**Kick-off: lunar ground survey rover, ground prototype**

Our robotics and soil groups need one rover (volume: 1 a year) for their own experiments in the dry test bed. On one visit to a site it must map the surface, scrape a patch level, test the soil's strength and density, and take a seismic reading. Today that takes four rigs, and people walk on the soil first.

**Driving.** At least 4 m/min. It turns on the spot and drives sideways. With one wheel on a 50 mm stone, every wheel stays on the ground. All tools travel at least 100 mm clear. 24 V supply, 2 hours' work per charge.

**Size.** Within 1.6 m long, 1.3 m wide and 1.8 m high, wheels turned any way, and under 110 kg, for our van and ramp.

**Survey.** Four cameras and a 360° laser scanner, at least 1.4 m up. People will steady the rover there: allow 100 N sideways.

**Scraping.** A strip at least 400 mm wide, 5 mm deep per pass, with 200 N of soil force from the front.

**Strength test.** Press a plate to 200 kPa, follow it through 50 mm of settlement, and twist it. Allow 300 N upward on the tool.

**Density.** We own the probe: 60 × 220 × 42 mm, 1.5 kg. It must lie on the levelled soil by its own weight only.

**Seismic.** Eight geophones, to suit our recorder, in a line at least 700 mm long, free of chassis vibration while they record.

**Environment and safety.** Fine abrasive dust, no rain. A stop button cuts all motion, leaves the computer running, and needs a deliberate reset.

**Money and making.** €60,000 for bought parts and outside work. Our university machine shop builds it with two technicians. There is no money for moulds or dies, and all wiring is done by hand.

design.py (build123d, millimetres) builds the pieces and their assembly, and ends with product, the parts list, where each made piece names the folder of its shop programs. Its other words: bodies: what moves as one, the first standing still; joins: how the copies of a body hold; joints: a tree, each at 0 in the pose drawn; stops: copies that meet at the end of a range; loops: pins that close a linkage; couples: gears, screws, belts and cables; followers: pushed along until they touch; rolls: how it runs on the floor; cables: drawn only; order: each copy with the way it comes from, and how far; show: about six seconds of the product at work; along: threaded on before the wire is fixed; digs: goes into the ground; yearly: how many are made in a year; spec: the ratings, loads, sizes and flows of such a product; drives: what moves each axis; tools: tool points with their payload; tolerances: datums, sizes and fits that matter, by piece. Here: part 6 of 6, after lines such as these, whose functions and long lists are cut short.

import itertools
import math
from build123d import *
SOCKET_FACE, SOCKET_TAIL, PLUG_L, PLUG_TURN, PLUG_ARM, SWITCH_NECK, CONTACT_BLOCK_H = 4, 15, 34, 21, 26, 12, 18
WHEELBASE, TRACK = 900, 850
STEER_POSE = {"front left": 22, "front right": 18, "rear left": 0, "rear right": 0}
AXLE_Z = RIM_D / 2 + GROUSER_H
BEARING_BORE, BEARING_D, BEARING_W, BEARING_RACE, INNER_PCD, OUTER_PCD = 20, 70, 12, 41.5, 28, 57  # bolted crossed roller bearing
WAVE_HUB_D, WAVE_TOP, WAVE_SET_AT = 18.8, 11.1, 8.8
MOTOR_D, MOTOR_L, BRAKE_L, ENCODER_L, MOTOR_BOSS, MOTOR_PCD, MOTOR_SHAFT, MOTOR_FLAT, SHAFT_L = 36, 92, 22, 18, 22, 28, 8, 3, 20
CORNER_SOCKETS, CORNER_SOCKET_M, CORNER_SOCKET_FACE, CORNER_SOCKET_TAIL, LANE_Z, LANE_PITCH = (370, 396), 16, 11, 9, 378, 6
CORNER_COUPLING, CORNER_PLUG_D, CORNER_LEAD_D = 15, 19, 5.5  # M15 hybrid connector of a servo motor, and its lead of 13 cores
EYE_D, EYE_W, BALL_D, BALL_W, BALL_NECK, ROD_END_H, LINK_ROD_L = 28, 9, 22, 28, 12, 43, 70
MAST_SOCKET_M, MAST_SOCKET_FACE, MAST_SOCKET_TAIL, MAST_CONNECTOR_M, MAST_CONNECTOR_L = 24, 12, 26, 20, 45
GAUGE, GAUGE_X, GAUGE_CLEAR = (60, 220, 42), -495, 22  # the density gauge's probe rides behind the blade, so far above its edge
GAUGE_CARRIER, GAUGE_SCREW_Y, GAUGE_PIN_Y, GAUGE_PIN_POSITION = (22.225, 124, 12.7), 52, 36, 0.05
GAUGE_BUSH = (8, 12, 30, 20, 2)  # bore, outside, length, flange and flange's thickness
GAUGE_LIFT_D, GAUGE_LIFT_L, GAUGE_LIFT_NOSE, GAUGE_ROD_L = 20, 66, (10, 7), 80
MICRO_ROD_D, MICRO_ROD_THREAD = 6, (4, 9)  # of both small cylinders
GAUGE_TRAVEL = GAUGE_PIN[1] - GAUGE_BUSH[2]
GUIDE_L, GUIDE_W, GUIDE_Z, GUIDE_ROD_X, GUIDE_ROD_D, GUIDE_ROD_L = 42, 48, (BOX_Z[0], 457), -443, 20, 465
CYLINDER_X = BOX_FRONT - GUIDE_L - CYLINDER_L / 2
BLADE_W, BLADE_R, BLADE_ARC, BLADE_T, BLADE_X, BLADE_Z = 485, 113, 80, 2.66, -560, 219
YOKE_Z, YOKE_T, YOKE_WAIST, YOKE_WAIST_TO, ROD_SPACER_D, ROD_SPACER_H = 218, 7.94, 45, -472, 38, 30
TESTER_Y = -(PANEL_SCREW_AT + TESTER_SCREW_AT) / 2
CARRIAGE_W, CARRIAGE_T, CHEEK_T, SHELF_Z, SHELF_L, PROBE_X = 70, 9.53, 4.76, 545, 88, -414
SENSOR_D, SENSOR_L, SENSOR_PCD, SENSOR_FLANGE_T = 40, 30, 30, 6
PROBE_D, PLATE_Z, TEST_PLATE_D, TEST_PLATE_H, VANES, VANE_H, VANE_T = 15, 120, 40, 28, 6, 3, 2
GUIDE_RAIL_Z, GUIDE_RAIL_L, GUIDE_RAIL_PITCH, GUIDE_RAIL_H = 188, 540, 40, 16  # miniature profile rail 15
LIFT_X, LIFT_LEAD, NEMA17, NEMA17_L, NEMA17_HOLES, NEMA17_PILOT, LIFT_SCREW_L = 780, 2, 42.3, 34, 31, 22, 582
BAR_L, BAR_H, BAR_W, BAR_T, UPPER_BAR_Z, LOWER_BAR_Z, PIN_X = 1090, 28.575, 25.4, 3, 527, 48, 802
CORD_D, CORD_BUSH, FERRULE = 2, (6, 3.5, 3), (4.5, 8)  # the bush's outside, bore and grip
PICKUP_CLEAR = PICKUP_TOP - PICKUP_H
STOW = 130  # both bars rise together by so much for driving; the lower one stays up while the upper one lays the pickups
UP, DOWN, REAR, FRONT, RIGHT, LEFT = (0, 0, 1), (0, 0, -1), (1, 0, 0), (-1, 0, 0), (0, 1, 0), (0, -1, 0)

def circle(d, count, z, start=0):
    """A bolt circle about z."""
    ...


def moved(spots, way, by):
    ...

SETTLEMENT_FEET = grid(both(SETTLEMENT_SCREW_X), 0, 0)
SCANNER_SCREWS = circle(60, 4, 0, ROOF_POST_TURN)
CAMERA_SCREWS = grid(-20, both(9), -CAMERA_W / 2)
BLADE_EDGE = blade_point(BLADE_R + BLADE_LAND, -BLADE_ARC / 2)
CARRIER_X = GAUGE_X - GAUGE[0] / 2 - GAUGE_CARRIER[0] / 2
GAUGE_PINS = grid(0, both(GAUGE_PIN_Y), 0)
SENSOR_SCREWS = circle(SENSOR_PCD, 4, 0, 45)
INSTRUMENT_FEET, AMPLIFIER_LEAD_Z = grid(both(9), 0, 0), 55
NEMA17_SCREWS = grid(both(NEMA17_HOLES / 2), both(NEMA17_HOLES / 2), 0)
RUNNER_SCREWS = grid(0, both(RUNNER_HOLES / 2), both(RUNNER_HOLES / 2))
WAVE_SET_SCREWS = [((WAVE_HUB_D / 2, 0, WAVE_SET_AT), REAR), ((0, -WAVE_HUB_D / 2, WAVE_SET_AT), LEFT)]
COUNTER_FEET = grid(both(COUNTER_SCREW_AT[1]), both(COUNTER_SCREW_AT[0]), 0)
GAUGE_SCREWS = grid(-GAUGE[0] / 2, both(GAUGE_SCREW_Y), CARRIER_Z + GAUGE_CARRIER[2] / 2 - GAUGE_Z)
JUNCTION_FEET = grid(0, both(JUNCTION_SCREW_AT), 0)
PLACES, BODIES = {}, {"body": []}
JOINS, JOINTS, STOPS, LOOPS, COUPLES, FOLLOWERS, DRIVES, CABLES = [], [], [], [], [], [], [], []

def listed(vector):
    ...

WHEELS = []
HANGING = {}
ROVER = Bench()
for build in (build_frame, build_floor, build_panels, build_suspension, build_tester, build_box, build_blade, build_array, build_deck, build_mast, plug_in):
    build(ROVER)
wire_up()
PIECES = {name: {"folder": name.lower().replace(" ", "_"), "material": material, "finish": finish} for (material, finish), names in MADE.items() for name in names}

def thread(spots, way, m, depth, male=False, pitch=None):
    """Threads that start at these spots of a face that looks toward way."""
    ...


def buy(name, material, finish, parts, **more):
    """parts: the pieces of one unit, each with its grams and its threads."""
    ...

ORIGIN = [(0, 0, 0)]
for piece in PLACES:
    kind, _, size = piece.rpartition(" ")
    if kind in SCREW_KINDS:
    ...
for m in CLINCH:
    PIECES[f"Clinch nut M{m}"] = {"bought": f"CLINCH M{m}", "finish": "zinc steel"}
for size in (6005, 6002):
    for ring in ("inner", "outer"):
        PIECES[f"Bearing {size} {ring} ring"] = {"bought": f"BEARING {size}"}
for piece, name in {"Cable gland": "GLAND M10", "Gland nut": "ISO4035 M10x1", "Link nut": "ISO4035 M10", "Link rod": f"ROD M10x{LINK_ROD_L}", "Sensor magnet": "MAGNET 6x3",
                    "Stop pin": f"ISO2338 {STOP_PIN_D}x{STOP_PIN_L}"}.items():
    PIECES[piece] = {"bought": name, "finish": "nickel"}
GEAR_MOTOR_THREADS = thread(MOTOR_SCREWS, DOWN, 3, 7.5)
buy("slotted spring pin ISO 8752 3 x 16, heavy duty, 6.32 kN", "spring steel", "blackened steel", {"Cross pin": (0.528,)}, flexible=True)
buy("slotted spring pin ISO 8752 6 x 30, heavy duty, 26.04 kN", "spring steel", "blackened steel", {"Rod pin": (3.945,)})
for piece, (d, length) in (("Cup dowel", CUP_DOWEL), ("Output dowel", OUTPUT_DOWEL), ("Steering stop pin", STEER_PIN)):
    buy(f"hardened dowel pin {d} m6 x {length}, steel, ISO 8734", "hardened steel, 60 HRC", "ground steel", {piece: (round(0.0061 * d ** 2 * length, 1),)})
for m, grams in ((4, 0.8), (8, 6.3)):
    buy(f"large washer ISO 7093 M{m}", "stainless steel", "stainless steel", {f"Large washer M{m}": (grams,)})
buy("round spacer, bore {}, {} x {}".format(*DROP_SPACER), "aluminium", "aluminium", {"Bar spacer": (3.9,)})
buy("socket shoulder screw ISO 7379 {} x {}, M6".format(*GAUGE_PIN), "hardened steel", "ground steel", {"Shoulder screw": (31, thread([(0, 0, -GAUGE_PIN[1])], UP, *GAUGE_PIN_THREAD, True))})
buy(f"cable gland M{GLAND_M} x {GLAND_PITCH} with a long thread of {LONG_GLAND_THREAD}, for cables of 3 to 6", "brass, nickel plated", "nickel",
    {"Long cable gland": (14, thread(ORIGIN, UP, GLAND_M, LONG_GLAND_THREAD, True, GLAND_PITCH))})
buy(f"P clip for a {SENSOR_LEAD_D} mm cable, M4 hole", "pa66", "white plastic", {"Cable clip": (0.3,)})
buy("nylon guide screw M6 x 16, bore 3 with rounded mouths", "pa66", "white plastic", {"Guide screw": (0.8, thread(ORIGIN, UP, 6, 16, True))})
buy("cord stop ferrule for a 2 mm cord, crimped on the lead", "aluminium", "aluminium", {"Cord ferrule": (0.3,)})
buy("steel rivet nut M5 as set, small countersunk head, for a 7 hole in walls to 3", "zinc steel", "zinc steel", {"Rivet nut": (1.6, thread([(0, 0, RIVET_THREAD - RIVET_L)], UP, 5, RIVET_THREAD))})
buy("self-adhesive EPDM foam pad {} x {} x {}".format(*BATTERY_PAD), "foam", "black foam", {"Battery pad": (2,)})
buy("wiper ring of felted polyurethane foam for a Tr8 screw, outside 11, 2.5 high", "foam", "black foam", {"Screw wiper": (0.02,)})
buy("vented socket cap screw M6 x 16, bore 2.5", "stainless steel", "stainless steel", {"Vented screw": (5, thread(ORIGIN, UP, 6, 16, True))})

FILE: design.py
buy("shaft circlip DIN 471 15 x 1, groove 14.3 x 1.1", "spring steel", "blackened steel", {"Circlip": (0.7,)}, flexible=True)
buy("shaft circlip DIN 471 25 x 1.2, groove 23.9 x 1.3", "spring steel", "blackened steel", {"Differential circlip": (1.9,)}, flexible=True)

buy("bolted crossed roller bearing 20 x 70 x 12, static 8.35 kN", "bearing steel", "ground steel",
    {"Output bearing outer ring": (205,), "Output bearing inner ring": (85, thread(circle(INNER_PCD, 6, 0), DOWN, 3, BEARING_W))})
buy("rotary shaft seal 70 x 90 x 10, type A, nbr", "rubber", "black rubber", {"Lip seal": (55,)})
buy("strain wave reducer, cup component set 17, 120 to 1, 24 N m, with dowel holes", "alloy steel", "bright steel",
    {"Circular spline": (75,), "Flexspline": (30,), "Wave generator": (45, *[thread([spot], way, 3, (WAVE_HUB_D - MOTOR_SHAFT) / 2) for spot, way in WAVE_SET_SCREWS])})
buy("brushless gear motor 36 mm, 24 V 50 W, planetary 5.2 to 1, collared and tapped shaft, with power-off brake and absolute encoder", "steel", "black paint",
    {"Drive motor": (400, GEAR_MOTOR_THREADS), "Drive motor shaft": (15, thread([(0, 0, 0.5 - SHAFT_L)], DOWN, 4, 8)), "Drive brake": (80,), "Drive encoder": (25,)})
buy("wide-angle female rod end M10, bore 8, 32 degrees, with spacers", "steel", "zinc steel", {"Rod end": (55, thread([(0, 0, -ROD_END_H)], DOWN, 10, 20)), "Rod end ball": (35,)})
buy("magnetic angle sensor 5 V, 14 bit, on axis", "aluminium", "black plastic", {"Angle sensor": (30,)})
POWER, SIGNAL = "5 pins, 60 V 4 A", "8 pins, 30 V 2 A"
for piece, rating in (("Power socket", POWER), ("Panel socket", SIGNAL)):
    buy(f"circular panel socket M12, {rating}, M16 shell", "brass, nickel plated", "black plastic",
        {piece: (20, thread(ORIGIN, UP, 16, SOCKET_TAIL, True, 1.5), thread([(0, 0, SOCKET_FACE)], UP, 12, 9, pitch=1))})
buy("slit snap-in cable bush, grommet for a {} hole, bore {}, grip {}".format(*CORD_BUSH), "pa66", "black plastic", {"Cord bush": (0.2,)}, flexible=True)
HYBRID, MAST_PINS = "hybrid, keyed, 15 pins: 3 power pins 14 A and 12 signal pins 3.6 A, 63 V", "26 pins, shielded, 30 V 2 A"
buy(f"screw-in panel socket M{CORNER_COUPLING}, {HYBRID}, fixing thread M{CORNER_SOCKET_M} x 1", "brass, nickel plated", "nickel",
    {"Corner socket": (20, thread(ORIGIN, UP, CORNER_SOCKET_M, CORNER_SOCKET_TAIL, True, 1), thread([(0, 0, CORNER_SOCKET_FACE)], UP, CORNER_COUPLING, 9, pitch=1))})
buy(f"cable plug M{CORNER_COUPLING}, straight, {HYBRID}, wired by hand", "pa66", "black plastic", {"Corner plug": (25, thread(ORIGIN, UP, CORNER_COUPLING, 8.5, True, 1))})
buy(f"circular panel socket M20, {MAST_PINS}, M24 shell", "aluminium", "nickel",
    {"Mast socket": (30, thread(ORIGIN, UP, MAST_SOCKET_M, MAST_SOCKET_TAIL, True, 1), thread([(0, 0, MAST_SOCKET_FACE)], UP, MAST_CONNECTOR_M, 9, pitch=1))})
buy(f"circular cable plug M20, {MAST_PINS}, wired by hand", "aluminium", "nickel", {"Mast connector": (35, thread(ORIGIN, UP, MAST_CONNECTOR_M, 8.5, True, 1))})
buy("panel nut M24 x 1, 30 across flats", "aluminium", "nickel", {"Mast socket nut": (3.5, thread(ORIGIN, DOWN, MAST_SOCKET_M, 4, pitch=1))})
buy("panel nut M16 x 1.5, 19 across flats", "brass, nickel plated", "nickel", {"Socket nut": (3, thread(ORIGIN, DOWN, 16, 3, pitch=1.5))})
buy("panel nut M16 x 1, 19 across flats", "brass, nickel plated", "nickel", {"Switch nut": (3, thread(ORIGIN, DOWN, 16, 3, pitch=1))})
for piece, way, rating in (("Power plug", "straight", POWER), ("Straight plug", "straight", SIGNAL), ("Angled power plug", "angled", POWER), ("Angled plug", "angled", SIGNAL)):
    buy(f"cable plug M12, {way}, {rating}, wired by hand", "pa66", "black plastic", {piece: (18, thread(ORIGIN, UP, 12, 8.5, True, 1))})
NECK_THREAD = thread(ORIGIN, UP, 16, SWITCH_NECK, True, 1)
buy("emergency stop button 16 mm, 30 mm head, twist release, keyed, 2 NC, 3 A", "pa6", "red plastic", {"Stop button": (11, NECK_THREAD), "Stop button contacts": (5,)})
buy("rotary isolator switch 32 A 48 V DC, 16 mm keyed centre mount", "pa6", "black plastic", {"Isolator": (25, NECK_THREAD), "Isolator contacts": (35,)})
buy("reset push button 16 mm, momentary, with a contact block 1 NO, 3 A", "stainless steel", "stainless steel", {"Reset button": (10, NECK_THREAD), "Reset button contacts": (4,)})
buy("stub antenna 2.4 GHz, M16 panel mount", "rubber", "black plastic", {"Antenna": (35, thread(ORIGIN, UP, 16, SWITCH_NECK, True, 1.5))})
buy("motor driver 24 V for brushless, brushed and stepper motors, 5 A rated, 15 A peak, CAN, with brake output and encoder input", "aluminium", "grey paint", {"Motor driver": (130,)})
buy("fanless computer 24 V 25 W, CAN, USB, Ethernet, digital and analogue lines and 12 V sensor outputs", "aluminium", "black paint", {"Computer": (550,)})
buy("seismic recorder 12 V 5 W, with source output", "aluminium", "grey paint", {"Seismic recorder": (400,)})
buy("inertial sensor 5 V 1 W, 6 axes", "aluminium", "orange paint", {"Inertial sensor": (70,)})
buy("network radio 5 V 4 W, 2.4 GHz", "aluminium", "grey paint", {"Network radio": (90,)})
buy("lithium iron phosphate battery 24 V 30 Ah, with protection board, thermistor, 30 A fuse and fused charge lead", "ABS", "black plastic", {"Battery": (7500,)})
buy("industrial USB camera 5 V 3 W, with C-mount lens", "aluminium", "black paint", {"Camera": (130, thread(CAMERA_SCREWS, DOWN, 3, 4.5))})
buy("360 degree laser scanner 12 V 8 W, with screw holes and lead in its foot", "aluminium", "black paint", {"Laser scanner": (380, thread(SCANNER_SCREWS, DOWN, 4, 8.5))})
buy("soil density gauge, gamma backscatter probe 12 V 1 W, with a sealed and shielded low-activity source", "stainless steel", "grey paint",
    {"Density gauge": (1500, thread(GAUGE_SCREWS, FRONT, 5, 10))})
buy(f"micro servo cylinder, linear actuator 24 V 3 W, 50 N, {GAUGE_TRAVEL} stroke, self-locking, M10 x 1 nose, with position sensor and CAN driver", "aluminium", "dark grey paint",
    {"Gauge lift": (55, thread(ORIGIN, UP, *GAUGE_LIFT_NOSE, True, 1)), "Gauge lift rod": (15, thread(ORIGIN, DOWN, *MICRO_ROD_THREAD))})
buy("flanged plain bush {} x {} x {}, flange {}, dry running".format(*GAUGE_BUSH), "bronze", "bronze", {"Gauge bush": (18,)})
buy("pulse counter for a density probe, 12 V 2 W", "aluminium", "grey paint", {"Gauge counter": (300, thread(COUNTER_FEET, DOWN, 4, 10))})
buy("electric cylinder, linear actuator 24 V 40 W, 300 N, 200 stroke, self-locking, with encoder and limit switches", "aluminium", "light grey paint",
    {"Blade cylinder": (2100,), "Blade cylinder rod": (450, thread(ORIGIN, DOWN, 8, 20))})
PIECES["Blade cylinder rod"]["finish"] = "stainless steel"
buy(f"ball spline {GUIDE_ROD_D} x {GUIDE_ROD_L}, plain end drilled 6, with two keyed and sealed nuts 30 x 50, static 160 N m of torque each and 500 N m of moment together",
    "bearing steel", "ground steel", {"Blade guide rod": (1090,), "Spline nut": (130,)})
buy("hardened shaft 12 h6 x 450", "hardened shaft steel", "ground steel", {"Feed rod": (400,)})
buy("flanged plain bush 15 x 17 x 12, flange 23, plastic", "filled pa6 with solid lubricant", "dark grey plastic", {"Slide bush": (1.15,)})
buy("laser distance sensor 12 V 1 W, triangulation, range 150 to 450, repeats to 0.02, class 2", "aluminium", "black paint", {"Settlement sensor": (60, thread(SETTLEMENT_FEET, DOWN, 3, 7.5))})
buy("linear ball bush 12 x 21 x 30, standard, 410 N", "bearing steel", "ground steel", {"Ball bush": (32,)})
buy("flanged plain bush 8 x 10 x 7.5, PTFE lined", "bronze", "bronze", {"Flanged bush": (2,)})
buy("ball screw stepper motor NEMA 23, 24 V 2.8 A, ball screw 12 x 4, nut with a wiper at each end, with power-off brake and absolute encoder", "steel", "black paint",
    {"Feed motor": (680,), "Feed brake": (220,), "Feed screw": (370,), "Ball nut": (130,)})
buy("gear motor 36 mm, 24 V 10 W, planetary 1000 to 1, 5 N m, keyed shaft, with absolute encoder", "steel", "bright steel", {"Shear motor": (480, GEAR_MOTOR_THREADS), "Shear motor shaft": (15,)})
buy("force and torque sensor 500 N, 10 N m, strain gauge bridges 5 V", "stainless steel", "stainless steel",
    {"Force sensor": (170, thread(SENSOR_SCREWS, UP, 3, 7.5), thread(moved(SENSOR_SCREWS, DOWN, SENSOR_L), DOWN, 3, 7.5))})
for piece, name, finish, grams in (("Bridge amplifier", "bridge amplifier 12 V 1 W, 2 channels", "#17408b paint", 130), ("Sensor junction box", "junction box with terminals, 8 ways", "aluminium", 70),
                                   ("Displacement counter", "displacement counter 12 V 2 W, for the feed's encoder", "black paint", 160)):
    buy(name, "aluminium", finish, {piece: (grams, thread(INSTRUMENT_FEET, DOWN, 3, 7.5))})
buy(f"lead screw stepper motor NEMA 17, 24 V 1.5 A, lead screw Tr8 x 2, {LIFT_SCREW_L} long, with absolute encoder", "steel", "bright steel",
    {"Lift motor": (230, thread(NEMA17_SCREWS, DOWN, 3, 5)), "Lift screw": (187,), "Lift nut": (12,)})
buy(f"micro servo cylinder, linear actuator 24 V 5 W, 40 N, {STOW} stroke, self-locking, with position sensor and CAN driver", "aluminium", "black paint",
    {"Stow cylinder": (70,), "Stow cylinder rod": (30, thread(ORIGIN, DOWN, *MICRO_ROD_THREAD))})
for piece, finish in (("Feed screw", "ground steel"), ("Ball nut", "ground steel"), ("Lift nut", "brass"), ("Gauge lift rod", "stainless steel")):
    PIECES[piece]["finish"] = finish
buy(f"profile rail and carriage miniature 15, long, {GUIDE_RAIL_L} long, 6.37 kN", "bearing steel", "ground steel",
    {"Guide rail": (570,), "Guide runner": (92, thread(moved(RUNNER_SCREWS, REAR, GUIDE_RAIL_H), REAR, 3, 4))})
buy("junction box with terminals and 8-channel digitiser, 12 V 1 W", "ABS", "black plastic", {"Pickup junction box": (40, thread(JUNCTION_FEET, DOWN, 3, 7.5))})
buy("geophone 28 Hz, passive, with aramid-cored lead", "aluminium", "dark grey paint", {"Pickup": (45,)})
buy("electrodynamic shaker 12 V 5 W, with aramid-cored lead", "steel", "dark grey paint", {"Vibration source": (150,)})

SHOW_RUN, SPIN = 400, round(math.degrees(math.atan(WHEELBASE / TRACK)), 1)
SPIN_POSE = {"front left": -SPIN, "front right": SPIN, "rear left": SPIN, "rear right": -SPIN}  # the wheels set to turn on the spot
SHOW_TURN, SHOW_CUT = round(math.degrees(SHOW_RUN / AXLE_Z), 1), -round(BLADE_Z + BLADE_EDGE[1])
product = {
    "name": "Lunar ground survey rover",
    "yearly": 1,
    "pieces": PIECES,
    "bodies": BODIES,
    "joins": JOINS,
    "joints": JOINTS,
    "stops": STOPS,
    "loops": LOOPS,
    "couples": COUPLES,
    "followers": FOLLOWERS,
    "drives": DRIVES,
    # The gauge sinks by its own weight, so its two pins and their bushes keep a close distance
    "tolerances": {piece: {"features": [{"at": listed(p), "position": GAUGE_PIN_POSITION} for p in moved(GAUGE_PINS, middle, 1)]}
                   for piece, middle in (("Blade yoke", (CARRIER_X - CYLINDER_X, 0, YOKE_T / 2)), ("Gauge carrier", (0, 0, GAUGE_CARRIER[2] / 2)))},
    # The payloads of the test plate and the blade are the soil's reactions, and act upward
    "tools": [{"on": "Test plate-1", "at": [PROBE_X, TESTER_Y, PLATE_Z], "payload_kg": 25}, {"on": "Blade-1", "at": [BLADE_X, 0, BLADE_Z], "payload_kg": 12},
              {"on": "Upper bar-1", "at": [PIN_X, 0, UPPER_BAR_Z], "payload_kg": 2}],
    "digs": ["Blade-1", "Test plate-1"],
    "rolls": {"along": list(FRONT), "wheels": [wheel for wheel in WHEELS if wheel[0].startswith("rear")]},
    # Supply: a 24 V 30 Ah battery, fused at 30 A, through the 32 A isolator to the power board; it is charged at 4 A through a rear socket.
    # Drive rail, 24 V 20 A: behind two relays in series; branches of 15, 15 and 10 A feed the left, right and tool drivers.
    # Stop loop, 24 V, fused at 3 A: each of the stop button's two contacts feeds one relay's coil, and the first also a latch, which only the reset button on the rear panel closes again.
    # After a reset the computer closes a third relay for 0.5 s at most, and the drivers charge through it, 10 ohms and a PTC fuse that trips from 0.56 A, under the resistor's 0.71 A.
    # It reads the rail and the point between the main relays, closes them once the rail is up, and refuses if it stays down or one has welded; with all three open the drive rail is dead.
    # Logic rail, 24 V, fused at 5 A: the computer with its sensors (2.2 A), and the board's converters, 12 V 1 A for the recorder and 5 V 1 A for the radio.
    # Wheel and steering motors, 2.1 A each and 3.5 A at peak: one driver each. Phases and brake take a 5-pin side plug, the encoder an 8-pin one; both leads end in one socket on the beam, where the corner plugs in.
    # That socket has 15 pins for the 13 cores: 3 power pins for the phases, 2 signal pins for the brake (0.3 A) and 8 for the encoder.
    # While the blade is down, the wheels' drivers limit the push to 300 N by their current, and the computer lifts the blade when they reach it.
    # Feed motor (2.8 A, 5-pin) with brake and encoder, shear motor (0.4 A), blade cylinder (1.7 A): tool drivers 1, 2 and 4, through deck plugs. Lift motor (1.5 A): tool driver 3, through a rear plug.
    # Gauge lift (0.15 A) and stow cylinder (0.2 A): their own drivers, on the tool branch and the CAN bus, through the box's glands and a rear plug.
    # Cameras and scanner: the computer's ports, through the mast and the connector in its foot. Angle sensor and inertial sensor: the computer's inputs.
    # Density gauge, force sensor and the feed's encoder: their counter, amplifier and displacement counter, and these the computer's inputs. Settlement sensor: the computer's input.
    # Pickups and source: their junction box, a rear plug, the recorder. The drivers share one CAN bus from the computer. Nothing has a fan.
    "cables": CABLES,
    "order": ROVER.steps,
    "show": [{"move": {"array lift": STOW, "bar lift": STOW, **{name + " steering": SPIN_POSE[name] - angle for name, angle in STEER_POSE.items()}}, "seconds": 0.9},
             {"move": {"blade lift": SHOW_CUT, **{name + " steering": -angle for name, angle in STEER_POSE.items()}}, "seconds": 0.7},
             {"move": {"roll": SHOW_RUN, "front left wheel": -SHOW_TURN, "front right wheel": SHOW_TURN}, "seconds": 1.3},
             {"move": {"gauge lift": -GAUGE_CLEAR}, "seconds": 0.4},
             {"move": {"gauge lift": 0, "blade lift": 0, "tester feed": -PLATE_Z}, "seconds": 0.9},
             {"move": {"tester shear": 180}, "seconds": 0.7},
             {"move": {"tester feed": 0, "array lift": -PICKUP_CLEAR, **{body: STOW + PICKUP_CLEAR for body in HANGING}}, "seconds": 1},
             {"move": {"array lift": -100}, "seconds": 0.5}],
    "spec": {"grams": 94500,
             "volts": 24, "run_hours": 2,
             "loads": [{"on": "Test plate-1", "newtons": 300, "way": list(UP)}, {"on": "Blade-1", "newtons": 200, "way": list(REAR)}]},
}
